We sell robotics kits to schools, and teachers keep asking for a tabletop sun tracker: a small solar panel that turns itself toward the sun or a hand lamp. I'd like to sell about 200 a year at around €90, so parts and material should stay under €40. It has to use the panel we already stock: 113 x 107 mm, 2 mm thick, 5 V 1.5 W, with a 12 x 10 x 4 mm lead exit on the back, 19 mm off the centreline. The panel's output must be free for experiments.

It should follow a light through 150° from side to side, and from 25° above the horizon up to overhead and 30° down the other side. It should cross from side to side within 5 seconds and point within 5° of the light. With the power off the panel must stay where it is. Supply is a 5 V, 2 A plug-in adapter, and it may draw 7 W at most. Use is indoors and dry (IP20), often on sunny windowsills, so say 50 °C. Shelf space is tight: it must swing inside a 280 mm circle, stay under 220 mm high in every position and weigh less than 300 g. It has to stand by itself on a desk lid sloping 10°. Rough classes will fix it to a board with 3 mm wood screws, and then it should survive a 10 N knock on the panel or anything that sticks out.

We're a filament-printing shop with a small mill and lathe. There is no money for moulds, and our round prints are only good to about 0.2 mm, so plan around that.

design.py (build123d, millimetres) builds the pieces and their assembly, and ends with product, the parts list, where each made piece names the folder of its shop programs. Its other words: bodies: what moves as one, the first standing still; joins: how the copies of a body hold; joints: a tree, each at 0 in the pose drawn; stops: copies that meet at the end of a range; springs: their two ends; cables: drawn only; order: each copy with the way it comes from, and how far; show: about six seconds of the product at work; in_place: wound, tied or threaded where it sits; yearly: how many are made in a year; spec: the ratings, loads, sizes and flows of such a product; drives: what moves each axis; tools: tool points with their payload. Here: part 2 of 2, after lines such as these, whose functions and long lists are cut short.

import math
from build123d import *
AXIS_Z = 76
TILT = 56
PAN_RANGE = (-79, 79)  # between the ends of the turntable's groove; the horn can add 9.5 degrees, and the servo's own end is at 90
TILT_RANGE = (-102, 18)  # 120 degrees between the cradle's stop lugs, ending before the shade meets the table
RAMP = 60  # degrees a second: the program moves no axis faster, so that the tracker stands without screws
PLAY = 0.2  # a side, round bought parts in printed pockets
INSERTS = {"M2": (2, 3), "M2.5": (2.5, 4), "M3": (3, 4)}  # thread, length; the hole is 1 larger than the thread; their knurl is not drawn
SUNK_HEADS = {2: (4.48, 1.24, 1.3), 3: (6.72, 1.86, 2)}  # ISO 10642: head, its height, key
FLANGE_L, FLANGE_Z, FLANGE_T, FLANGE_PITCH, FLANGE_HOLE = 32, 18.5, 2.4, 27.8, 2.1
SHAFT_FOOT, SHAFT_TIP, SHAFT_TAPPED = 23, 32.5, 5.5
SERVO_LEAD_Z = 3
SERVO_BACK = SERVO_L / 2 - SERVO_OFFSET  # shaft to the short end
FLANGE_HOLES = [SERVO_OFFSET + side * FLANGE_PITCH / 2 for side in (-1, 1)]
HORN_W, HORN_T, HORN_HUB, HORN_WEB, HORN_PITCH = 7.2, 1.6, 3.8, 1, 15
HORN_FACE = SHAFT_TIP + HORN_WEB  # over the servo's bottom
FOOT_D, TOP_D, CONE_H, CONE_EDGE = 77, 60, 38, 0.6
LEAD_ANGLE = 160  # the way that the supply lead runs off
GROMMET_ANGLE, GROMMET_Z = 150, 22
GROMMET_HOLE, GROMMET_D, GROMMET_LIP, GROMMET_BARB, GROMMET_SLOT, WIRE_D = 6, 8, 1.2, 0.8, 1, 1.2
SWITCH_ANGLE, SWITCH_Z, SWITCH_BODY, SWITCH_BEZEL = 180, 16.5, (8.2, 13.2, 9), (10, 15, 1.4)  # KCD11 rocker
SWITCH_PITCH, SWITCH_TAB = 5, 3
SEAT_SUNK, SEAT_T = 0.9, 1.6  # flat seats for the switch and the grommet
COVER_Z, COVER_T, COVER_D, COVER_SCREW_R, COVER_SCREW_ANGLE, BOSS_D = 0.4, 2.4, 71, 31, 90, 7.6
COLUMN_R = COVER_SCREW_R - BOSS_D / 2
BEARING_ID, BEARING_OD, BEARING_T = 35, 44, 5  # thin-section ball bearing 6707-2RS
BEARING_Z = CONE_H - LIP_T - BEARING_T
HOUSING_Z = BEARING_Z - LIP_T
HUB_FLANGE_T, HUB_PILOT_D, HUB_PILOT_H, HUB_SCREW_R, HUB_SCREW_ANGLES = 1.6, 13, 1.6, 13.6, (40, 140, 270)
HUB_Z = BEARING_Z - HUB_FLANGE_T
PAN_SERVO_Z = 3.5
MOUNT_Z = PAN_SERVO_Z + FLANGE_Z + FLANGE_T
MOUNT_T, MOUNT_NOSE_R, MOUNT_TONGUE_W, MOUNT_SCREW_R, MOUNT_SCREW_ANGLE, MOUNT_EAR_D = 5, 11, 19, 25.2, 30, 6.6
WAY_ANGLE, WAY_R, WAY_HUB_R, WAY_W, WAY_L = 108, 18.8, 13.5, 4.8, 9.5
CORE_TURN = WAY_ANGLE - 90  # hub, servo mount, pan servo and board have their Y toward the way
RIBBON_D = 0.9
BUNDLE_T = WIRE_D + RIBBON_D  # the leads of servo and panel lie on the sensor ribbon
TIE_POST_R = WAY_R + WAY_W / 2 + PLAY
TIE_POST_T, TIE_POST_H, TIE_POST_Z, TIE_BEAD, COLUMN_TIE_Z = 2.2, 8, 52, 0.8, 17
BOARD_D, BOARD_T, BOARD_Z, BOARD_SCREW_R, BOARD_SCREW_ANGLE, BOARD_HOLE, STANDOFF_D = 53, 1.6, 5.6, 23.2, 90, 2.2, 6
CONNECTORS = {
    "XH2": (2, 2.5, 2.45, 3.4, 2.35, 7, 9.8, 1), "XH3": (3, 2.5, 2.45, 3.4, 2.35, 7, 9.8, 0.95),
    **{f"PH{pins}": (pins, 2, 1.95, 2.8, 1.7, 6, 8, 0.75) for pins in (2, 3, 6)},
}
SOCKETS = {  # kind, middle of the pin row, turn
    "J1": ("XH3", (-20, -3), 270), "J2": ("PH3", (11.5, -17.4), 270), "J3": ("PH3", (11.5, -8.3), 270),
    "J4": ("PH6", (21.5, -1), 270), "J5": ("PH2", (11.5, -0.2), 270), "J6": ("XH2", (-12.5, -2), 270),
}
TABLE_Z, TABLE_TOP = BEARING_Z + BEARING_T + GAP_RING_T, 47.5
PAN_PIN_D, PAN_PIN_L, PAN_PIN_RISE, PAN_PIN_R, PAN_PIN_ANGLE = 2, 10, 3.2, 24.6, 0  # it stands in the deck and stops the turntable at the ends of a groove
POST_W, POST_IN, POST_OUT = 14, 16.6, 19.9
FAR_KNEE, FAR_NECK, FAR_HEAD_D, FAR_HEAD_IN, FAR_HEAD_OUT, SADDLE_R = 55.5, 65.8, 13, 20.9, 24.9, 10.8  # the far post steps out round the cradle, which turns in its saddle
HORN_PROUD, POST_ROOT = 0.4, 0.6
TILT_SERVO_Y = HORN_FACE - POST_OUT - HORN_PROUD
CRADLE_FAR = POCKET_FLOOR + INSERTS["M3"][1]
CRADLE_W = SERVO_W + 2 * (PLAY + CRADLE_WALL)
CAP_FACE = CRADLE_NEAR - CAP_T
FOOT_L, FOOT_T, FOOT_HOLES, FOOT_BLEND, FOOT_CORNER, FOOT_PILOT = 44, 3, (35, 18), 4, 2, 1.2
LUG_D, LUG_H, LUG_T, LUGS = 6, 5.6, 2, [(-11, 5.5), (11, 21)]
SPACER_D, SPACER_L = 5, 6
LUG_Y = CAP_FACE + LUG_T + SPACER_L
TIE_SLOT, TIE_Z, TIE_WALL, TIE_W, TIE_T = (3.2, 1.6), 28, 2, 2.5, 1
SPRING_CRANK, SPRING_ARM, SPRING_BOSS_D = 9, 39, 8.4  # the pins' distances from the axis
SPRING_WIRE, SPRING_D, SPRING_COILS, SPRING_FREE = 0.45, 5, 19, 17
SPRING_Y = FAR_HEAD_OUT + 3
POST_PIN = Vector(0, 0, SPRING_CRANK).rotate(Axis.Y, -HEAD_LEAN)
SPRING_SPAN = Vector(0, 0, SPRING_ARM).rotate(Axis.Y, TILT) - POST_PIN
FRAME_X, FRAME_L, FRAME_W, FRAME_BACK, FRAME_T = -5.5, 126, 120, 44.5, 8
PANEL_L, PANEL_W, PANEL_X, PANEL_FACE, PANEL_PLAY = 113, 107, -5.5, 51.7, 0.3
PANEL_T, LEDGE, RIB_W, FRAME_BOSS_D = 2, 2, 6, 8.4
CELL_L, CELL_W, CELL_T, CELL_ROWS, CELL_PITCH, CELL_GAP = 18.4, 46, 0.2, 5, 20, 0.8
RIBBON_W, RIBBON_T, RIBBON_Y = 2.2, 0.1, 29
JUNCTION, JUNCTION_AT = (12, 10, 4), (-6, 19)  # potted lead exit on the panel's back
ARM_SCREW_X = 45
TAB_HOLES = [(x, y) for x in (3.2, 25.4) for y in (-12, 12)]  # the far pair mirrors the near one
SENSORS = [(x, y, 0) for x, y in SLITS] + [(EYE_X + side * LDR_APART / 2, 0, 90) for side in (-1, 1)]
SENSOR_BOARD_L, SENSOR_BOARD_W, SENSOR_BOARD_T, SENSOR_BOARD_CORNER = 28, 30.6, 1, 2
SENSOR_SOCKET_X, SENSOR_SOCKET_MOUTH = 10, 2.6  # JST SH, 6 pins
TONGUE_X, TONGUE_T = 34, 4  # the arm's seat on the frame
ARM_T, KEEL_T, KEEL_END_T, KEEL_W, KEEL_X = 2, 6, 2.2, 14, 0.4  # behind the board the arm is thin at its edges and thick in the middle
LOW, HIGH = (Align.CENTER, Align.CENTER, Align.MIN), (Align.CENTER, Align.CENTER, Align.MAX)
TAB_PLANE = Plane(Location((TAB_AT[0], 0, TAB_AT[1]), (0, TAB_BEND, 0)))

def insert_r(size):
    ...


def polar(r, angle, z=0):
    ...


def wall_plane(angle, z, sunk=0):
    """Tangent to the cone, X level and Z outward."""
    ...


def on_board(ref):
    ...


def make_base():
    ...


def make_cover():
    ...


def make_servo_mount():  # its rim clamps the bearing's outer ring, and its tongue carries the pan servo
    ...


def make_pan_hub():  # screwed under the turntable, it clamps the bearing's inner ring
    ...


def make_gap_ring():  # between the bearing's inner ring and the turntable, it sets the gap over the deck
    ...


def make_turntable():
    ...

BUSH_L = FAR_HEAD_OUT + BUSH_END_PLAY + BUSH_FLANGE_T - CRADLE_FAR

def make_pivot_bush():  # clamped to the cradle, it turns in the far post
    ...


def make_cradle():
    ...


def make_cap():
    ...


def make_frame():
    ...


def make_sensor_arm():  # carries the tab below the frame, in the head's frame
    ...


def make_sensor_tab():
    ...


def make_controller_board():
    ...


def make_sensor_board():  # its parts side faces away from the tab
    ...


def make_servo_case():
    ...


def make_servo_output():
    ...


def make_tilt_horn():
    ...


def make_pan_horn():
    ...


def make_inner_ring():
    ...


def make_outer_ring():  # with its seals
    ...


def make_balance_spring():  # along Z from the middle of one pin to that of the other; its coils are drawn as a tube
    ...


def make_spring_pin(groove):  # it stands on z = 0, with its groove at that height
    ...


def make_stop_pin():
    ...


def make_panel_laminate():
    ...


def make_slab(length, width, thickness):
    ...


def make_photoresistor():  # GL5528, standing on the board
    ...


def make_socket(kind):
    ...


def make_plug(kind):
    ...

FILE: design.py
def make_switch():  # panel face at z = 0
    with BuildPart() as switch:
        Box(*SWITCH_BODY, align=HIGH)
        Box(*SWITCH_BEZEL, align=LOW)
        with BuildSketch(Plane.YZ):
            Polygon((-5, SWITCH_BEZEL[2]), (5, SWITCH_BEZEL[2]), (5, 4.2), (0, 2.4), (-5, 2), align=None)
        extrude(amount=3.2, both=True)
        with BuildSketch(Plane.YZ):
            for side in (-1, 1):
                edge = side * SWITCH_BODY[1] / 2
                Polygon(*[(edge, -SEAT_T), (edge + side * 0.7, -SEAT_T), (edge, -6)][::-side], align=None)
        extrude(amount=2, both=True)
        with Locations((0, 0, -SWITCH_BODY[2])), GridLocations(0, SWITCH_PITCH, 1, 2):
            Box(2.8, 0.6, SWITCH_TAB, align=HIGH)
    return switch.part


def make_grommet():  # its slot grips the flat lead
    with BuildPart() as grommet:
        Cylinder(GROMMET_D / 2, GROMMET_LIP, align=LOW)
        Cylinder(GROMMET_HOLE / 2, SEAT_T, align=HIGH)
        with Locations((0, 0, -SEAT_T)):
            Cone(GROMMET_HOLE / 2 - PLAY, GROMMET_HOLE / 2 + GROMMET_BARB, 1.5 * GROMMET_LIP, align=HIGH)
        with BuildSketch():
            SlotCenterToCenter(2 * WIRE_D, GROMMET_SLOT, rotation=90)
        extrude(amount=GROMMET_D, both=True, mode=Mode.SUBTRACT)
    return grommet.part


def make_pan_screw(d, length, head_d, head_h, point=0):
    """Cross-recessed pan head; with a point it is a tapping screw."""
    tip, taper = (0.2, point) if point else (0.38 * d, 0.12 * d)
    with BuildPart() as screw:
        with BuildSketch(Plane.XZ):
            with BuildLine():
                Polyline((0.29 * head_d, head_h), (0, head_h), (0, -length), (tip, -length), (d / 2, taper - length), (d / 2, 0), (head_d / 2, 0), (head_d / 2, 0.42 * head_h))
                RadiusArc((head_d / 2, 0.42 * head_h), (0.29 * head_d, head_h), -0.8 * head_h)
            make_face()
        revolve(axis=Axis.Z)
        for plane in (Plane.XZ, Plane.YZ):
            with BuildSketch(plane):
                Polygon((-0.1 * d, 0.3 * head_h), (0.1 * d, 0.3 * head_h), (0.28 * head_d, head_h), (-0.28 * head_d, head_h), align=None)
            extrude(amount=0.12 * d, both=True, mode=Mode.SUBTRACT)
    return screw.part


def make_sunk_screw(d, length):
    head_d, head_h, key = SUNK_HEADS[d]
    with BuildPart() as screw:
        Cylinder(d / 2, length, align=HIGH)
        chamfer(screw.faces().sort_by(Axis.Z)[0].edges(), 0.1 * d)
        Cone(d / 2, head_d / 2, head_h, align=HIGH)
        with BuildSketch():
            RegularPolygon(key / 2, 6, major_radius=False)
        extrude(amount=-0.6 * head_h, mode=Mode.SUBTRACT)
    return screw.part


def make_cable_tie(width, depth):  # drawn round what it holds, with its lock toward +Y
    with BuildPart() as tie:
        with BuildSketch():
            RectangleRounded(width + 2 * TIE_T, depth + 2 * TIE_T, TIE_T)
            Rectangle(width, depth, mode=Mode.SUBTRACT)
            with Locations((0, depth / 2)):
                Rectangle(4, 3, align=(Align.CENTER, Align.MIN))
        extrude(amount=TIE_W / 2, both=True)
    return tie.part


def make_spacer():
    with BuildPart() as spacer:
        Cylinder(SPACER_D / 2, SPACER_L, align=LOW)
        Hole(1.1)
    return spacer.part


def make_insert(size):
    d, length = INSERTS[size]
    with BuildPart() as insert:
        Cylinder(insert_r(size), length, align=HIGH)
        Hole(d / 2, length)
    return insert.part


# ================================================================ places
FLIP = Rot(180, 0, 0)
HEAD = Location((0, 0, AXIS_Z), (0, TILT, 0))
TAB = HEAD * TAB_PLANE.location
CORE = Rot(0, 0, CORE_TURN)
PAN_SERVO = CORE * Location((0, 0, PAN_SERVO_Z), (0, 0, -90))
TILT_SERVO = HEAD * Plane((0, TILT_SERVO_Y, 0), x_dir=(0, 0, 1), z_dir=(0, -1, 0)).location
PAN_HORN = CORE * Pos(0, 0, PAN_SERVO_Z + HORN_FACE)
TILT_HORN = Plane((0, -POST_OUT - HORN_PROUD, AXIS_Z), x_dir=(0, 0, -1), z_dir=(0, -1, 0)).location
PANEL = HEAD * Pos(PANEL_X, 0, PANEL_FACE)
SWITCH = wall_plane(SWITCH_ANGLE, SWITCH_Z, SEAT_SUNK).location
GROMMET = wall_plane(GROMMET_ANGLE, GROMMET_Z, SEAT_SUNK / 2).location
BOARD_TOP = CORE * Pos(0, 0, BOARD_Z + BOARD_T)
NEAR, FAR = Rot(90, 0, 0), Rot(-90, 0, 0)  # a screw's head toward the near or the far side
COVER_SCREWS, BOARD_SCREWS, MOUNT_SCREWS = ([Pos(polar(r, angle + 120 * k)) for k in range(3)] for r, angle in ((COVER_SCREW_R, COVER_SCREW_ANGLE), (BOARD_SCREW_R, BOARD_SCREW_ANGLE), (MOUNT_SCREW_R, MOUNT_SCREW_ANGLE)))
HUB_SCREWS = [CORE * Pos(polar(HUB_SCREW_R, angle)) for angle in HUB_SCREW_ANGLES]
POST_PIN_SEAT = Pos(POST_PIN.X, FAR_HEAD_OUT, AXIS_Z + POST_PIN.Z) * FAR
CRADLE_PIN_SEAT = HEAD * Pos(0, CRADLE_FAR, SPRING_ARM) * FAR
SPRING = Plane((POST_PIN.X, SPRING_Y, AXIS_Z + POST_PIN.Z), x_dir=Vector(0, 1, 0).cross(SPRING_SPAN), z_dir=SPRING_SPAN).location
YOKE_TIE = CORE * Pos(0, TIE_POST_R + (TIE_POST_T - BUNDLE_T) / 2, TIE_POST_Z)
BASE_TIE = Location(polar(COLUMN_R + (TIE_POST_T - BUNDLE_T) / 2, COVER_SCREW_ANGLE, COLUMN_TIE_Z), COVER_SCREW_ANGLE + 90)
FOOT_SCREWS = [HEAD * spot for spot in GridLocations(*FOOT_HOLES, 2, 2)]
ARM_SCREWS = [HEAD * Pos(ARM_SCREW_X, side * FOOT_HOLES[1] / 2) for side in (-1, 1)]

if __name__ == "__main__":
    servo_case, servo_output = make_servo_case(), make_servo_output()
    cell, ribbon = make_slab(CELL_L, CELL_W, CELL_T), make_slab((CELL_ROWS - 1) * CELL_PITCH + CELL_L, RIBBON_W, RIBBON_T)
    photoresistor = make_photoresistor()
    sockets, plugs = ({kind: make(kind) for kind in CONNECTORS} for make in (make_socket, make_plug))
    inserts = {size: make_insert(size) for size in INSERTS}
    flange_screw, horn_screw, spacer = make_pan_screw(2, 8, 3.8, 1.66, 1.6), make_pan_screw(2.5, 5, 5, 2.1), make_spacer()
    board_screw, mount_screw = (make_pan_screw(2, length, 4, 1.6) for length in (5, 10))
    post_tie = make_cable_tie(BOSS_D, TIE_POST_T + BUNDLE_T)
    frame_screw, arm_screw, pivot_screw = (make_pan_screw(3, length, 5.6, 2.4) for length in (6, 8, 12))
    tab_screw, long_sunk_screw, cover_screw = (make_sunk_screw(d, length) for d, length in ((2, 6), (2, 12), (3, 8)))
    assembly = Compound(children=[
        Location() * make_base(),  # Base-1
        Pos(polar(PAN_PIN_R, PAN_PIN_ANGLE, CONE_H + PAN_PIN_RISE)) * make_stop_pin(),  # Stop pin-1
        Pos(0, 0, COVER_Z) * make_cover(),  # Bottom cover-1
        Pos(0, 0, BEARING_Z) * make_outer_ring(),  # Bearing outer ring-1
        Pos(0, 0, BEARING_Z) * make_inner_ring(),  # Bearing inner ring-1
        Pos(0, 0, BEARING_Z + BEARING_T) * make_gap_ring(),  # Gap ring-1
        CORE * Pos(0, 0, HUB_Z) * make_pan_hub(),  # Pan hub-1
        CORE * Pos(0, 0, MOUNT_Z) * make_servo_mount(),  # Servo mount-1
        CORE * Pos(0, 0, BOARD_Z) * make_controller_board(),  # Controller board-1
        BOARD_TOP * on_board("J1") * sockets["XH3"],  # Supply socket-1
        BOARD_TOP * on_board("J1") * plugs["XH3"],  # Supply plug-1
        *[BOARD_TOP * on_board(ref) * sockets["PH3"] for ref in ("J2", "J3")],  # Servo socket
        *[BOARD_TOP * on_board(ref) * plugs["PH3"] for ref in ("J2", "J3")],  # Servo plug
        BOARD_TOP * on_board("J4") * sockets["PH6"],  # Sensor socket-1
        BOARD_TOP * on_board("J4") * plugs["PH6"],  # Sensor plug-1
        BOARD_TOP * on_board("J5") * sockets["PH2"],  # Panel socket-1
        BOARD_TOP * on_board("J5") * plugs["PH2"],  # Panel plug-1
        BOARD_TOP * on_board("J6") * sockets["XH2"],  # Switch socket-1
        BOARD_TOP * on_board("J6") * plugs["XH2"],  # Switch plug-1
        SWITCH * make_switch(),  # Power switch-1
        GROMMET * make_grommet(),  # Grommet-1
        *[place * servo_case for place in (PAN_SERVO, TILT_SERVO)],  # Servo case
        PAN_SERVO * servo_output,  # Servo output-1
        TILT_HORN * Pos(0, 0, -HORN_FACE) * servo_output,  # Servo output-2
        PAN_HORN * make_pan_horn(),  # Pan horn-1
        TILT_HORN * make_tilt_horn(),  # Tilt horn-1
        Pos(0, 0, TABLE_Z) * make_turntable(),  # Turntable-1
        Pos(0, CRADLE_FAR + BUSH_L, AXIS_Z) * NEAR * make_pivot_bush(),  # Pivot bush-1
        HEAD * make_cradle(),  # Cradle-1
        HEAD * make_cap(),  # Cradle cap-1
        *[HEAD * Pos(x, LUG_Y, z) * NEAR * spacer for x, z in LUGS],  # Cap spacer
        HEAD * Pos(0, CRADLE_FAR + (BUNDLE_T - TIE_WALL) / 2, TIE_Z) * make_cable_tie(CRADLE_W, TIE_WALL + BUNDLE_T),  # Cable tie-1
        *[place * post_tie for place in (YOKE_TIE, BASE_TIE)],  # Post tie
        POST_PIN_SEAT * make_spring_pin(SPRING_Y - FAR_HEAD_OUT),  # Short spring pin-1
        CRADLE_PIN_SEAT * make_spring_pin(SPRING_Y - CRADLE_FAR),  # Long spring pin-1
        SPRING * make_balance_spring(),  # Balance spring-1
        HEAD * Pos(0, 0, FRAME_BACK) * make_frame(),  # Panel frame-1
        PANEL * make_panel_laminate(),  # Panel laminate-1
        *[PANEL * spot * cell for spot in GridLocations(CELL_PITCH, CELL_W + CELL_GAP, CELL_ROWS, 2)],  # Solar cell
        *[PANEL * Pos(0, side * RIBBON_Y, CELL_T) * ribbon for side in (-1, 1)],  # Cell ribbon
        HEAD * make_sensor_arm(),  # Sensor arm-1
        TAB * make_sensor_tab(),  # Sensor tab-1
        TAB * FLIP * make_sensor_board(),  # Sensor board-1
        *[TAB * Location((x, y), turn) * photoresistor for x, y, turn in SENSORS],  # Photoresistor
        *[Pos(0, 0, COVER_Z + COVER_T) * place * FLIP * inserts["M3"] for place in COVER_SCREWS],  # Insert M3
        *[place * Pos(0, 0, FRAME_BACK) * FLIP * inserts["M3"] for place in FOOT_SCREWS + ARM_SCREWS],  # Insert M3
        HEAD * Pos(0, CRADLE_FAR, 0) * FAR * inserts["M3"],  # Insert M3-10
        CRADLE_PIN_SEAT * inserts["M3"],  # Insert M3-11
        POST_PIN_SEAT * inserts["M3"],  # Insert M3-12
        TILT_HORN * Pos(HORN_PITCH, 0, -HORN_T) * inserts["M2.5"],  # Horn insert-1
        *[Pos(0, 0, TABLE_Z) * place * FLIP * inserts["M2"] for place in HUB_SCREWS],  # Insert M2
        *[HEAD * Pos(x, LUG_Y, z) * NEAR * inserts["M2"] for x, z in LUGS],  # Insert M2
        *[TAB * Pos(x, y) * FLIP * inserts["M2"] for x, y in TAB_HOLES],  # Insert M2
        *[CORE * Pos(0, 0, BOARD_Z) * place * inserts["M2"] for place in BOARD_SCREWS],  # Insert M2
        *[CORE * Pos(0, 0, HOUSING_Z) * place * FLIP * inserts["M2"] for place in MOUNT_SCREWS],  # Insert M2
        *[Pos(0, 0, COVER_Z) * place * FLIP * cover_screw for place in COVER_SCREWS],  # Cover screw
        *[BOARD_TOP * place * board_screw for place in BOARD_SCREWS],  # Board screw
        *[CORE * Pos(0, 0, MOUNT_Z) * place * FLIP * mount_screw for place in MOUNT_SCREWS],  # Mount screw
        *[PAN_SERVO * Pos(x, 0, FLANGE_Z) * FLIP * flange_screw for x in FLANGE_HOLES],  # Flange screw
        TILT_SERVO * Pos(FLANGE_HOLES[0], 0, FLANGE_Z) * FLIP * flange_screw,  # Flange screw-3
        TILT_SERVO * Pos(FLANGE_HOLES[1], 0, FLANGE_Z + FLANGE_T) * flange_screw,  # Flange screw-4
        *[place * horn_screw for place in (PAN_HORN, TILT_HORN, TILT_HORN * Pos(HORN_PITCH, 0))],  # Horn screw
        *[Pos(0, 0, HUB_Z) * place * FLIP * long_sunk_screw for place in HUB_SCREWS],  # Turntable screw
        HEAD * Pos(0, CRADLE_FAR + BUSH_L, 0) * FAR * pivot_screw,  # Pivot screw-1
        *[HEAD * Pos(x, CAP_FACE, z) * NEAR * long_sunk_screw for x, z in LUGS],  # Cap screw
        *[place * Pos(0, 0, FRAME_BACK - FOOT_T) * FLIP * frame_screw for place in FOOT_SCREWS],  # Frame screw
        *[place * Pos(0, 0, FRAME_BACK - TONGUE_T) * FLIP * arm_screw for place in ARM_SCREWS],  # Arm screw
        *[TAB * Pos(x, y, -SENSOR_BOARD_T - ARM_T) * FLIP * tab_screw for x, y in TAB_HOLES],  # Tab screw
    ])


# ================================================================ the product
def copies(name, last, first=1):
    return [f"{name}-{k}" for k in range(first, last + 1)]


def way(place, z=1):
    """The direction of a place's Z in the product."""
    return [round(z * v, 6) for v in Plane(place).z_dir]


def flat_lead(d, colours, *stations):
    """One cable for each core of a flat lead. A station is (body, frame, point, heading, step from core to core)."""
    def through(station, k):
        body, place, point, heading, step = station
        spot = Vector(*point) + Vector(*step) * (k - (len(colours) - 1) / 2)
        start, ahead = ((place * Pos(p)).position for p in (spot, spot + Vector(*heading).normalized()))
        return [body, [round(v, 2) for v in start], [round(v, 3) for v in ahead - start]]

    return [{"d": d, "finish": f"{colour} plastic", "through": [through(station, k) for station in stations]} for k, colour in enumerate(colours)]


def plug_end(ref, heading):
    """A lead's station at its plug, with the first core on pin 1."""
    _, pitch, _, _, _, _, top, _ = CONNECTORS[SOCKETS[ref][0]]
    return "base", BOARD_TOP * on_board(ref), (0, 0, top), heading, (pitch, 0, 0)


def in_the_bundle(x, y, d):
    """A lead's stations from the tie on the cradle to the tie in the base, at its place in the bundle's section."""
    return [(body, place * Plane(point, x_dir=Vector(heading).cross(Vector(face)), z_dir=heading).location, (x, y, 0), UP, (d, 0, 0)) for body, place, point, heading, face in BUNDLE]


WORLD, UP, DOWN = Location(), (0, 0, 1), (0, 0, -1)
LEAD = Rot(0, 0, LEAD_ANGLE)
BUNDLE = [  # body, frame, point, heading, and the way that the ribbon's side faces
    ("head", HEAD, (-1, CRADLE_FAR + BUNDLE_T / 2, TIE_Z + TIE_W / 2), DOWN, (0, 1, 0)),
    ("head", HEAD, (-1, CRADLE_FAR + BUNDLE_T / 2, TIE_Z - TIE_W / 2), DOWN, (0, 1, 0)),
    ("head", HEAD, (-11, 19.3, 15), (-1, 0, -0.9), (0, 1, 0)),
    ("head", HEAD, (-17, 20, 0), (0.1, 0.1, -1), (0, 1, 0)),
    ("yoke", WORLD, (-10.8, 22, 64), (0.3, -0.05, -1), (-0.2, 1, 0)),
    ("yoke", CORE, (0, TIE_POST_R - BUNDLE_T / 2, TABLE_TOP + TIE_POST_H), DOWN, (0, 1, 0)),
    ("yoke", CORE, (0, TIE_POST_R - BUNDLE_T / 2, TIE_POST_Z - TIE_W / 2), DOWN, (0, 1, 0)),
    ("yoke", CORE, (0, (WAY_R + WAY_HUB_R) / 2, (TABLE_TOP + TABLE_Z) / 2), (0, -0.7, -1), (0, 1, 0)),
    ("yoke", CORE, (0, WAY_HUB_R + 0.5, TABLE_Z - 2), DOWN, (0, 1, 0)),
    ("yoke", CORE, (0.5, WAY_HUB_R + 0.5, HUB_Z - 2.7), (-0.3, 0.1, -1), (0.4, 0.9, 0)),
    ("base", CORE, (-7, 10, 18), (-0.3, -0.2, -1), (0, 1, -0.2)),
    ("base", CORE, (-4.5, 14, 11), (0.6, 0.8, -0.2), (0.1, 0.2, 1)),
    ("base", CORE, (5, 20.5, 10.5), (0.6, 0.8, 0.1), (0, -0.1, 1)),
    ("base", BASE_TIE, (0, TIE_POST_T / 2, -TIE_W / 2), UP, (0, 1, 0)),
    ("base", BASE_TIE, (0, TIE_POST_T / 2, TIE_W / 2), UP, (0, 1, 0)),
]
SERVO_CORES = ["#5a3020", "#d8502a", "#f0a040"]  # brown, red, orange
RED, BLACK = "#b3121b plastic", "black plastic"
SERVO = "micro servo MG90S, metal gears, 180 deg travel, 4.8 V 0.65 A stall, 0.18 N m"
BEARING = "thin-section ball bearing 6707-2RS, 35 x 44 x 5"
PIN_THREAD = [{"male": True, "d": 3, "pitch": 0.5, "from": [0, 0, 0], "to": [0, 0, -INSERTS["M3"][1]]}]
SOLAR_PANEL = "solar panel 113 x 107, 10 cells, 5 V 1.5 W"
PRINTED = {"Base": "base", "Bottom cover": "cover", "Servo mount": "servo_mount", "Pan hub": "pan_hub", "Gap ring": "gap_ring", "Turntable": "turntable",
           "Cradle": "cradle", "Cradle cap": "cap", "Panel frame": "frame", "Sensor arm": "sensor_arm", "Sensor tab": "sensor_tab"}
PLUGGED = {"Supply": "JST XH 3-pin 3 A", "Switch": "JST XH 2-pin 3 A", "Sensor": "JST PH 6-pin 2 A", "Panel": "JST PH 2-pin 2 A", "Servo": "JST PH 3-pin 2 A"}
SOCKET_COPIES = [f"{name} socket-1" for name in PLUGGED] + ["Servo socket-2"]
PLUG_COPIES = [name.replace("socket", "plug") for name in SOCKET_COPIES]
PANEL_COPIES = ["Panel laminate-1", *copies("Solar cell", 2 * CELL_ROWS), *copies("Cell ribbon", 2)]
NEAR_SIDE, FAR_SIDE = [0, -1, 0], [0, 1, 0]

product = {
    "name": "Two-axis solar tracker",
    "yearly": 200,
    "pieces": {
        **{name: {"folder": folder, "material": "PETG", "finish": RED} for name, folder in PRINTED.items()},
        "Pivot bush": {"folder": "pivot_bush", "material": "brass C360", "finish": "brass"},
        "Controller board": {"folder": "controller_board", "material": "FR4", "finish": "green"},
        "Sensor board": {"folder": "sensor_board", "material": "FR4", "finish": "red"},
        "Servo case": {"bought": SERVO, "finish": "#26282e plastic", "material": "ABS", "grams": 12.4},
        "Servo output": {"bought": SERVO, "finish": "brass", "material": "brass", "grams": 1,
                         "threads": [{"male": False, "d": 2.5, "pitch": 0.45, "from": [0, 0, SHAFT_TIP], "to": [0, 0, SHAFT_TIP - SHAFT_TAPPED]}]},
        "Bearing outer ring": {"bought": BEARING, "finish": "steel", "material": "bearing steel 100Cr6", "grams": 10},
        "Bearing inner ring": {"bought": BEARING, "finish": "steel", "material": "bearing steel 100Cr6", "grams": 5},
        "Balance spring": {"bought": f"extension spring with loops, wire {SPRING_WIRE}, {SPRING_D} across, {SPRING_COILS} coils, free length {SPRING_FREE}, 0.23 N/mm", "finish": "steel", "material": "spring steel", "grams": 0.4},
        "Short spring pin": {"bought": "grooved spring anchor pin M3, 4 x 5.5", "finish": "zinc steel", "material": "steel", "grams": 0.7, "threads": PIN_THREAD},
        "Long spring pin": {"bought": "grooved spring anchor pin M3, 4 x 13", "finish": "zinc steel", "material": "steel", "grams": 1.4, "threads": PIN_THREAD},
        "Stop pin": {"bought": "steel dowel pin 2 x 10", "finish": "steel", "material": "steel", "grams": 0.2},
        # the tilt horn's outer hole is drilled out for its screw before fitting
        "Pan horn": {"bought": "double-arm servo horn, 20-tooth spline", "finish": "white plastic", "material": "PA6", "grams": 0.4},
        "Tilt horn": {"bought": "single-arm aluminium servo horn, 20-tooth spline", "finish": "aluminium", "material": "aluminium", "grams": 0.7},
        "Panel laminate": {"bought": SOLAR_PANEL, "finish": "#f2f2f0 plastic", "material": "PET", "grams": 38},
        "Solar cell": {"bought": SOLAR_PANEL, "finish": "#232838 plastic", "material": "silicon", "grams": 0.4},
        "Cell ribbon": {"bought": SOLAR_PANEL, "finish": "#f0f0f0 paint", "material": "copper", "grams": 0.2},
        "Photoresistor": {"bought": "photoresistor GL5528 5 mm, 10 to 20 kohm at 10 lux, matched", "finish": "#c8783c plastic", "material": "ceramic", "grams": 0.2},
        **{f"{name} socket": {"bought": f"{kind} header", "finish": "white plastic", "material": "PA6", "grams": 0.4} for name, kind in PLUGGED.items()},
        **{f"{name} plug": {"bought": f"{kind} plug", "finish": "white plastic", "material": "PA6", "grams": 0.4} for name, kind in PLUGGED.items()},
        "Power switch": {"bought": "rocker switch KCD11 3 A, snap-in", "finish": BLACK, "material": "PA6", "grams": 2},
        "Grommet": {"bought": "cord grip grommet for a 6 mm hole", "finish": "black rubber", "material": "rubber", "grams": 0.2},
        "Cap spacer": {"bought": "nylon spacer M2, 5 x 6", "finish": "#3a3a3c plastic", "material": "PA6", "grams": 0.1},
        "Cable tie": {"bought": "cable tie 2.5 x 100", "finish": BLACK, "material": "PA6", "grams": 0.2},
        "Post tie": {"bought": "cable tie 2.5 x 100", "finish": BLACK, "material": "PA6", "grams": 0.2},
        "Insert M3": {"bought": "INSERT M3x4"},
        "Insert M2": {"bought": "INSERT M2x3"},
        "Horn insert": {"bought": "INSERT M2.5x4"},
        "Cover screw": {"bought": "ISO10642 M3x8"},
        "Board screw": {"bought": "ISO7045 M2x5"},
        "Mount screw": {"bought": "ISO7045 M2x10"},
        "Flange screw": {"bought": "TAPPING 2x8"},
        # spring pins and the horn, turntable and pivot screws are bought with a dry locking patch
        "Horn screw": {"bought": "ISO7045 M2.5x5", "finish": "chrome"},
        "Turntable screw": {"bought": "ISO10642 M2x12"},
        "Pivot screw": {"bought": "ISO7045 M3x12"},
        "Cap screw": {"bought": "ISO10642 M2x12"},
        "Frame screw": {"bought": "ISO7045 M3x6"},
        "Arm screw": {"bought": "ISO7045 M3x8"},
        "Tab screw": {"bought": "ISO10642 M2x6"},
    },
    "bodies": {
        "base": ["Base-1"],
        "yoke": ["Turntable-1", "Pan hub-1", "Gap ring-1", "Bearing inner ring-1", "Pan horn-1", "Tilt horn-1", "Short spring pin-1", "Balance spring-1", "Post tie-1",
                 *copies("Servo output", 2), *copies("Horn screw", 3), "Horn insert-1", "Insert M3-12", *copies("Insert M2", 3), *copies("Turntable screw", 3)],
        "head": ["Cradle-1", "Cradle cap-1", "Cable tie-1", "Servo case-2", "Pivot bush-1", "Pivot screw-1", "Long spring pin-1", "Panel frame-1", *PANEL_COPIES, "Sensor arm-1", "Sensor tab-1", "Sensor board-1",
                 *copies("Photoresistor", 4), *copies("Insert M3", 11, 4), *copies("Insert M2", 9, 4), *copies("Flange screw", 4, 3), *copies("Cap screw", 2), *copies("Cap spacer", 2), *copies("Frame screw", 4), *copies("Arm screw", 2), *copies("Tab screw", 4)],
    },
    "joins": [
        # the inserts are knurled and melted in with a hot tip
        *[[insert, "Base-1", "press"] for insert in [*copies("Insert M3", 3), *copies("Insert M2", 15, 13)]],
        *[[insert, "Panel frame-1", "press"] for insert in copies("Insert M3", 9, 4)],
        *[[insert, "Turntable-1", "press"] for insert in ["Horn insert-1", "Insert M3-12", *copies("Insert M2", 3)]],
        *[[insert, "Cradle-1", "press"] for insert in [*copies("Insert M3", 11, 10), *copies("Insert M2", 5, 4)]],
        *[[insert, "Sensor tab-1", "press"] for insert in copies("Insert M2", 9, 6)],
        *[[insert, "Bottom cover-1", "press"] for insert in copies("Insert M2", 12, 10)],
        *[[socket, "Controller board-1", "solder"] for socket in SOCKET_COPIES],
        *[[plug, socket, "press"] for plug, socket in zip(PLUG_COPIES, SOCKET_COPIES)],  # held by their contacts and friction latches, and pulled by hand
        *[[sensor, "Sensor board-1", "solder"] for sensor in copies("Photoresistor", 4)],
        *[[cell, "Panel laminate-1", "glue"] for cell in copies("Solar cell", 2 * CELL_ROWS)],  # laminated by the panel's maker
        *[[f"Cell ribbon-{k % 2 + 1}", cell, "solder"] for k, cell in enumerate(copies("Solar cell", 2 * CELL_ROWS))],  # the ribbons are short tabs that put the ten cells in series
        ["Panel laminate-1", "Panel frame-1", "glue"],  # neutral silicone on the ledge and the ribs
        ["Cable tie-1", "Cradle-1", "tie"],
        ["Post tie-1", "Turntable-1", "tie"],
        ["Post tie-2", "Base-1", "tie"],
        ["Power switch-1", "Base-1", "snap"],
        ["Grommet-1", "Base-1", "snap"],
        ["Stop pin-1", "Base-1", "press"],  # in a reamed hole; the groove's roof keeps it from rising
    ],
    "joints": [
        {"name": "pan", "type": "hinge", "on": "base", "moves": "yoke", "at": [0, 0, TABLE_Z], "axis": [0, 0, 1], "range": list(PAN_RANGE)},
        {"name": "tilt", "type": "hinge", "on": "yoke", "moves": "head", "at": [0, 0, AXIS_Z], "axis": [0, 1, 0], "range": list(TILT_RANGE)},
    ],
    "stops": [
        *[{"joint": "pan", "at": end, "between": ["Stop pin-1", "Turntable-1"]} for end in PAN_RANGE],
        *[{"joint": "tilt", "at": end, "between": ["Cradle-1", "Turntable-1"]} for end in TILT_RANGE],
    ],
    "springs": [{"copy": "Balance spring-1", "from": ["yoke", [round(v, 2) for v in SPRING.position]], "to": ["head", [round(v, 2) for v in SPRING.position + SPRING_SPAN]]}],
    "drives": [
        {"joint": "pan", "by": ["Servo case-1", "Servo output-1"], "rated": 0.06, "peak": 0.18, "speed": 600, "brake": False},
        {"joint": "tilt", "by": ["Servo case-2", "Servo output-2"], "rated": 0.06, "peak": 0.18, "speed": 600, "brake": False},
    ],
    "tools": [{"on": "Panel laminate-1", "at": [round(v, 1) for v in PANEL.position], "payload_kg": 0}],  # the panel is all that it carries
    # Rails:
    #   +5V, 2 A: plug-in adapter > red and brown core of the supply lead > J1 > 1.5 A fuse F1 > J6 > power switch, which cuts both drives > U1, Q1, F2
    #   Servo rail, 5 V 1.3 A: Q1, switched by U1 PB0 > J2, J3 > 0.1 ohm shunt R7, read on PA4
    #   Sensor rail, 5 V 20 mA: 0.1 A fuse F2 > J4
    #   PV, 5 V 0.3 A: panel > panel lead > J5 > blocking diode D1 > J1 > orange core of the supply lead > output terminal; U1 reads its voltage on PA7
    # Pan servo (0.65 A at stall, own driver and potentiometer): pulse from U1 PA5 > J2 > pan servo lead
    # Tilt servo (the same): pulse from U1 PA6 > J3 > tilt servo lead, through the turntable
    # U1 balances left with right, then up with down, one servo at a time and never faster than RAMP; each start goes on from the stored pose.
    # It shuts Q1 between steps, and when more than 0.4 A flows for half a second. In the dark it waits at a slope of 40 degrees, from where the eye finds any sun over 20 degrees high.
    # At its first start it creeps the head onto both stop lugs and the turntable onto both ends of its groove, stores the pulses at which the current rises, and stays 3 degrees inside them; that takes out the spline's clocking.
    # The moving leads are tied to the cradle, the turntable and the base, with a bow for the tilt and a hanging loop for the pan.
    # The loop is 66 to 70 long, by its cores, from the turntable's tie to the base's, and hangs between the pan servo and the programming header
    # Beyond the last tie every lead has slack for lowering the cover 30 mm to reach the plugs
    "cables": [
        *flat_lead(  # supply lead; a metre on it forks: red and brown to a 5.5 x 2.1 socket for the adapter, orange and brown to a two-pole terminal for the panel's load
            WIRE_D, SERVO_CORES,
            plug_end("J1", UP),
            ("base", CORE, (-18.5, -9.5, 21.6), (0.6, -1, 0), (0, 0, -WIRE_D)),
            ("base", CORE, (-14.5, -18.5, 21.3), (-0.1, -1, 0), (0, 0, -WIRE_D)),
            ("base", CORE, (-18.5, -21.5, 21), (-1, 0.2, 0), (0, 0, -WIRE_D)),
            ("base", CORE, (-23, -15, 21), (-0.2, 1, 0), (0.3, 0, -WIRE_D)),
            ("base", CORE, (-23.8, -4, 21.6), (0.2, 1, 0), (WIRE_D, 0, 0)),
            ("base", CORE, (-17.5, 10, 20.8), (0.4, 1, -0.1), (0, 0, WIRE_D)),
            ("base", GROMMET, (0, 0, -4), UP, (0, WIRE_D, 0)),
            ("base", GROMMET, (0, 0, 2), UP, (0, WIRE_D, 0)),
            ("base", LEAD, (49, -1.5, 31.7), (1, 0.25, 0.45), (0, 0.9, 0.8)),
            ("base", LEAD, (77, 0, 34.8), (1, 0, -0.03), (0, 1.1, 0.5)),
            ("base", LEAD, (106, 2, 32.4), (1, 0.08, -0.08), (0, WIRE_D, 0.2))),
        *flat_lead(  # switch lead, soldered to the tabs under heat-shrink sleeves
            WIRE_D, ["red", "red"],
            ("base", SWITCH, (0, 0, -SWITCH_BODY[2] - SWITCH_TAB), DOWN, (0, SWITCH_PITCH, 0)),
            ("base", CORE, (-11.5, 5, 13), (1, -0.4, 0.1), (0, 0, 1.6)),
            ("base", CORE, (-7.4, -2, 16), (0, -1, 0.5), (0, 0, WIRE_D)),
            ("base", CORE, (-7.2, -12, 19.5), (0, -1, 0.2), (0, 0, WIRE_D)),
            ("base", CORE, (-10.5, -15.5, 20.3), (-1, 0, 0.1), (0, 0, WIRE_D)),
            ("base", CORE, (-13.6, -12, 20.8), (0, 1, 0.1), (0, 0, WIRE_D)),
            ("base", CORE, (-13, -7.5, 21.4), (0.1, 1, 0.1), (0, 0, WIRE_D)),
            plug_end("J6", DOWN)),
        *flat_lead(  # pan servo lead, cut to length and crimped: brown on pin 1, as the tilt servo's; it keeps low round the case, under the pan loop
            WIRE_D, SERVO_CORES,
            ("base", PAN_SERVO, (-SERVO_BACK, 0, SERVO_LEAD_Z), (-1, 0, 0), (0, WIRE_D, 0)),
            ("base", CORE, (5.5, 10.5, 9), (0.8, -0.2, 0.1), (0.3, -0.6, 1)),
            ("base", CORE, (8.5, 5, 10.5), (-0.3, -1, 0.4), (0.1, 0.4, 1.1)),
            ("base", CORE, (8, -3.5, 20.5), (0.1, -0.9, 0.2), (0.6, 0.3, 1)),
            plug_end("J2", DOWN)),
        *flat_lead(  # tilt servo lead, 300 long: out of the slot, along the cradle's upper side and round to the tie
            WIRE_D, SERVO_CORES,
            ("head", TILT_SERVO, (-SERVO_BACK, 0, SERVO_LEAD_Z), (-1, 0, 0), (0, WIRE_D, 0)),
            ("head", HEAD, (-0.5, 6.5, -9.4), (-0.3, -1, 0), (-1.1, 0.4, 0)),
            ("head", HEAD, (-6, 3, -9.2), (-1, 0.1, 0.4), (0, WIRE_D, 0)),
            ("head", HEAD, (-8.8, 7.5, 1), (0, 0.4, 1), (0, WIRE_D, -0.4)),
            ("head", HEAD, (-8.8, 10, 29), UP, (0, -WIRE_D, 0)),
            ("head", HEAD, (-9.8, 16.5, 35.5), (0.1, 1, 0), (0, 0, WIRE_D)),
            *in_the_bundle(WIRE_D, RIBBON_D / 2, -WIRE_D),
            ("base", CORE, (15.5, 20.5, 21), (1, -0.9, -0.1), (0.7, 0.7, 0.7)),
            ("base", CORE, (24.5, 0, 22), (0, -1, 0), (WIRE_D, 0, 0)),
            ("base", CORE, (16, -8.3, 20.5), (-1, 0, -0.1), (0, -WIRE_D, 0)),
            plug_end("J3", DOWN)),
        *flat_lead(  # sensor ribbon; it starts in a JST SH plug, which is not drawn
            RIBBON_D, ["red", "yellow", "green", "blue", "white", "black"],
            ("head", TAB, (SENSOR_SOCKET_X - SENSOR_SOCKET_MOUTH, 0, -SENSOR_BOARD_T - 1.5), (-1, 0, 0), (0, 1, 0)),
            ("head", TAB, (4, 0, -5.3), (-0.3, 0, -1), (0, RIBBON_D, 0)),
            ("head", TAB, (0, 0, -8.6), (-1, 0, 0), (0, RIBBON_D, 0)),
            ("head", HEAD, (45, 0.5, 38.5), (-1, 0, -0.1), (0, 0.9, 0.1)),
            ("head", HEAD, (30.5, 12, 37.5), (-1, 0.9, -0.2), (0.4, 0.6, 0.6)),
            ("head", HEAD, (11, 19.5, 35), (-1, 0, -0.1), (0, 0, RIBBON_D)),
            *in_the_bundle(0, -WIRE_D / 2, RIBBON_D),
            ("base", CORE, (13, 19, 21), (1, -0.8, -0.4), (-0.5, -0.6, -0.4)),
            ("base", CORE, (23, 12, 13), (0.6, -0.8, -0.3), (-0.7, -0.5, 0)),
            ("base", CORE, (28.4, 1.5, 15), (0.1, -0.6, 0.8), (0, -0.7, -0.5)),
            ("base", CORE, (25, -1, 19), (-1, 0, 0), (0, -RIBBON_D, 0)),
            plug_end("J4", DOWN)),

        *flat_lead(  # panel lead
            WIRE_D, ["red", "black"],
            ("head", PANEL, (JUNCTION_AT[0] - PANEL_X, JUNCTION_AT[1], -PANEL_T - JUNCTION[2]), DOWN, (WIRE_D, 0, 0)),
            ("head", HEAD, (-4.5, 18.3, 37), (0.3, 0, -1), (WIRE_D, 0, 0)),
            *in_the_bundle(-1.5 * WIRE_D, RIBBON_D / 2, -WIRE_D),
            ("base", CORE, (18, 20.5, 19.5), (1, -0.8, -0.4), (0.5, 0.6, 0.9)),
            ("base", CORE, (24.5, 7, 20.5), (-0.3, -1, 0), (1.1, -0.4, 0)),
            ("base", CORE, (15.5, -0.2, 20), (-1, -0.1, -0.1), (0, -WIRE_D, 0)),
            plug_end("J5", DOWN)),
    ],
    "order": [
        {"put": ["Base-1"]},
        {"put": [*copies("Insert M3", 3), *copies("Insert M2", 15, 13)], "from": DOWN, "travel": 40},
        {"put": ["Stop pin-1"], "from": UP, "travel": 10},
        {"put": ["Bearing outer ring-1", "Bearing inner ring-1"], "from": DOWN, "travel": 45},
        {"put": ["Pan hub-1"], "from": DOWN, "travel": 45},
        {"put": ["Gap ring-1"], "from": UP, "travel": 10},
        {"group": "turntable", "steps": [
            {"put": ["Turntable-1"]},
            {"put": copies("Insert M2", 3), "from": DOWN, "travel": 10},
            {"put": ["Horn insert-1"], "from": NEAR_SIDE, "travel": 10},
            {"put": ["Insert M3-12"], "from": FAR_SIDE, "travel": 8}]},
        {"put": ["@turntable"], "from": UP, "travel": 15},
        {"put": copies("Turntable screw", 3), "from": DOWN, "travel": 50},
        {"group": "pan drive", "steps": [
            {"put": ["Servo mount-1"]},
            {"put": ["Servo case-1", "Servo output-1"], "from": DOWN, "travel": 20},
            {"put": copies("Flange screw", 2), "from": DOWN, "travel": 30},
            {"put": ["Pan horn-1"], "from": UP, "travel": 10},  # across the case, with the servo at mid travel; the turntable is turned to meet it
            {"put": ["Horn screw-1"], "from": UP, "travel": 10}]},
        {"put": ["@pan drive"], "from": DOWN, "travel": 45},
        {"put": copies("Mount screw", 3), "from": DOWN, "travel": 40},
        {"put": ["Grommet-1"], "from": way(GROMMET), "travel": 10},
        {"put": ["Power switch-1"], "from": way(SWITCH), "travel": 20},
        {"group": "sensor head", "steps": [
            {"put": ["Sensor tab-1"]},
            {"put": copies("Insert M2", 9, 6), "from": way(TAB, -1), "travel": 8},
            {"group": "sensors", "steps": [
                {"put": ["Sensor board-1"]},
                {"put": copies("Photoresistor", 4), "from": way(TAB), "travel": 6}]},
            {"put": ["@sensors"], "from": way(TAB, -1), "travel": 8},
            {"put": ["Sensor arm-1"], "from": way(TAB, -1), "travel": 10},
            {"put": copies("Tab screw", 4), "from": way(TAB, -1), "travel": 10}]},
        {"group": "frame", "steps": [
            {"put": ["Panel frame-1"]},
            {"put": copies("Insert M3", 9, 4), "from": way(HEAD, -1), "travel": 8},
            {"put": PANEL_COPIES, "from": way(HEAD), "travel": 15},
            {"put": ["@sensor head"], "from": way(HEAD, -1), "travel": 30},
            {"put": copies("Arm screw", 2), "from": way(HEAD, -1), "travel": 10}]},
        {"group": "head", "steps": [
            {"put": ["Cradle-1"]},
            {"put": copies("Insert M3", 11, 10), "from": FAR_SIDE, "travel": 8},
            {"put": copies("Insert M2", 5, 4), "from": NEAR_SIDE, "travel": 12},
            {"put": ["Servo case-2", "Servo output-2"], "from": NEAR_SIDE, "travel": 30},  # its lead slides down the slot
            {"put": ["Flange screw-4"], "from": NEAR_SIDE, "travel": 20},
            {"put": copies("Cap spacer", 2), "from": NEAR_SIDE, "travel": 10},
            {"put": ["Cradle cap-1"], "from": NEAR_SIDE, "travel": 15},
            {"put": copies("Cap screw", 2), "from": NEAR_SIDE, "travel": 15},
            {"put": ["Flange screw-3"], "from": FAR_SIDE, "travel": 35},
            {"put": ["@frame"], "from": way(HEAD), "travel": 20},
            {"put": copies("Frame screw", 4), "from": way(HEAD, -1), "travel": 10}]},
        # the head comes down between the posts, then moves across until the servo's shaft stands in the near one
        {"put": ["@head"], "path": [[0, FAR_HEAD_IN - CRADLE_FAR - 2 * PLAY, 0], [0, 0, 40]]},
        {"put": ["Pivot bush-1"], "from": FAR_SIDE, "travel": 12},
        {"put": ["Pivot screw-1"], "from": FAR_SIDE, "travel": 15},
        {"put": ["Tilt horn-1"], "from": NEAR_SIDE, "travel": 10},  # with the servo at mid travel and the head at the middle of its range
        {"put": copies("Horn screw", 3, 2), "from": NEAR_SIDE, "travel": 10},
        {"put": ["Short spring pin-1", "Long spring pin-1"], "from": FAR_SIDE, "travel": 10},
        {"put": ["Balance spring-1"], "from": FAR_SIDE, "travel": 10},  # its loops pass over the pins' ends and drop into the grooves
        {"put": ["Cable tie-1", *copies("Post tie", 2)], "in_place": "tied"},
        {"group": "controller", "steps": [
            {"put": ["Controller board-1"]},
            {"put": SOCKET_COPIES, "from": UP, "travel": 8}]},
        {"group": "floor", "steps": [
            {"put": ["Bottom cover-1"]},
            {"put": copies("Insert M2", 12, 10), "from": UP, "travel": 8},
            {"put": ["@controller"], "from": UP, "travel": 10},
            {"put": copies("Board screw", 3), "from": UP, "travel": 12},
            {"put": PLUG_COPIES, "from": UP, "travel": 12}]},  # the plugs hang on their leads, and go in with the cover held under the base
        {"put": ["@floor"], "from": DOWN, "travel": 30},
        {"put": copies("Cover screw", 3), "from": DOWN, "travel": 12},
    ],
    "show": [
        {"move": {"pan": -75, "tilt": 14}, "seconds": 1.5},
        {"move": {"pan": 0, "tilt": -TILT}, "seconds": 2},
        {"move": {"pan": 75, "tilt": 14}, "seconds": 2},
        {"move": {"pan": 0, "tilt": 0}, "seconds": 75 / RAMP},
    ],
    "spec": {"grams": 220, "volts": 5, "watts": 7, "ip": 20},
}
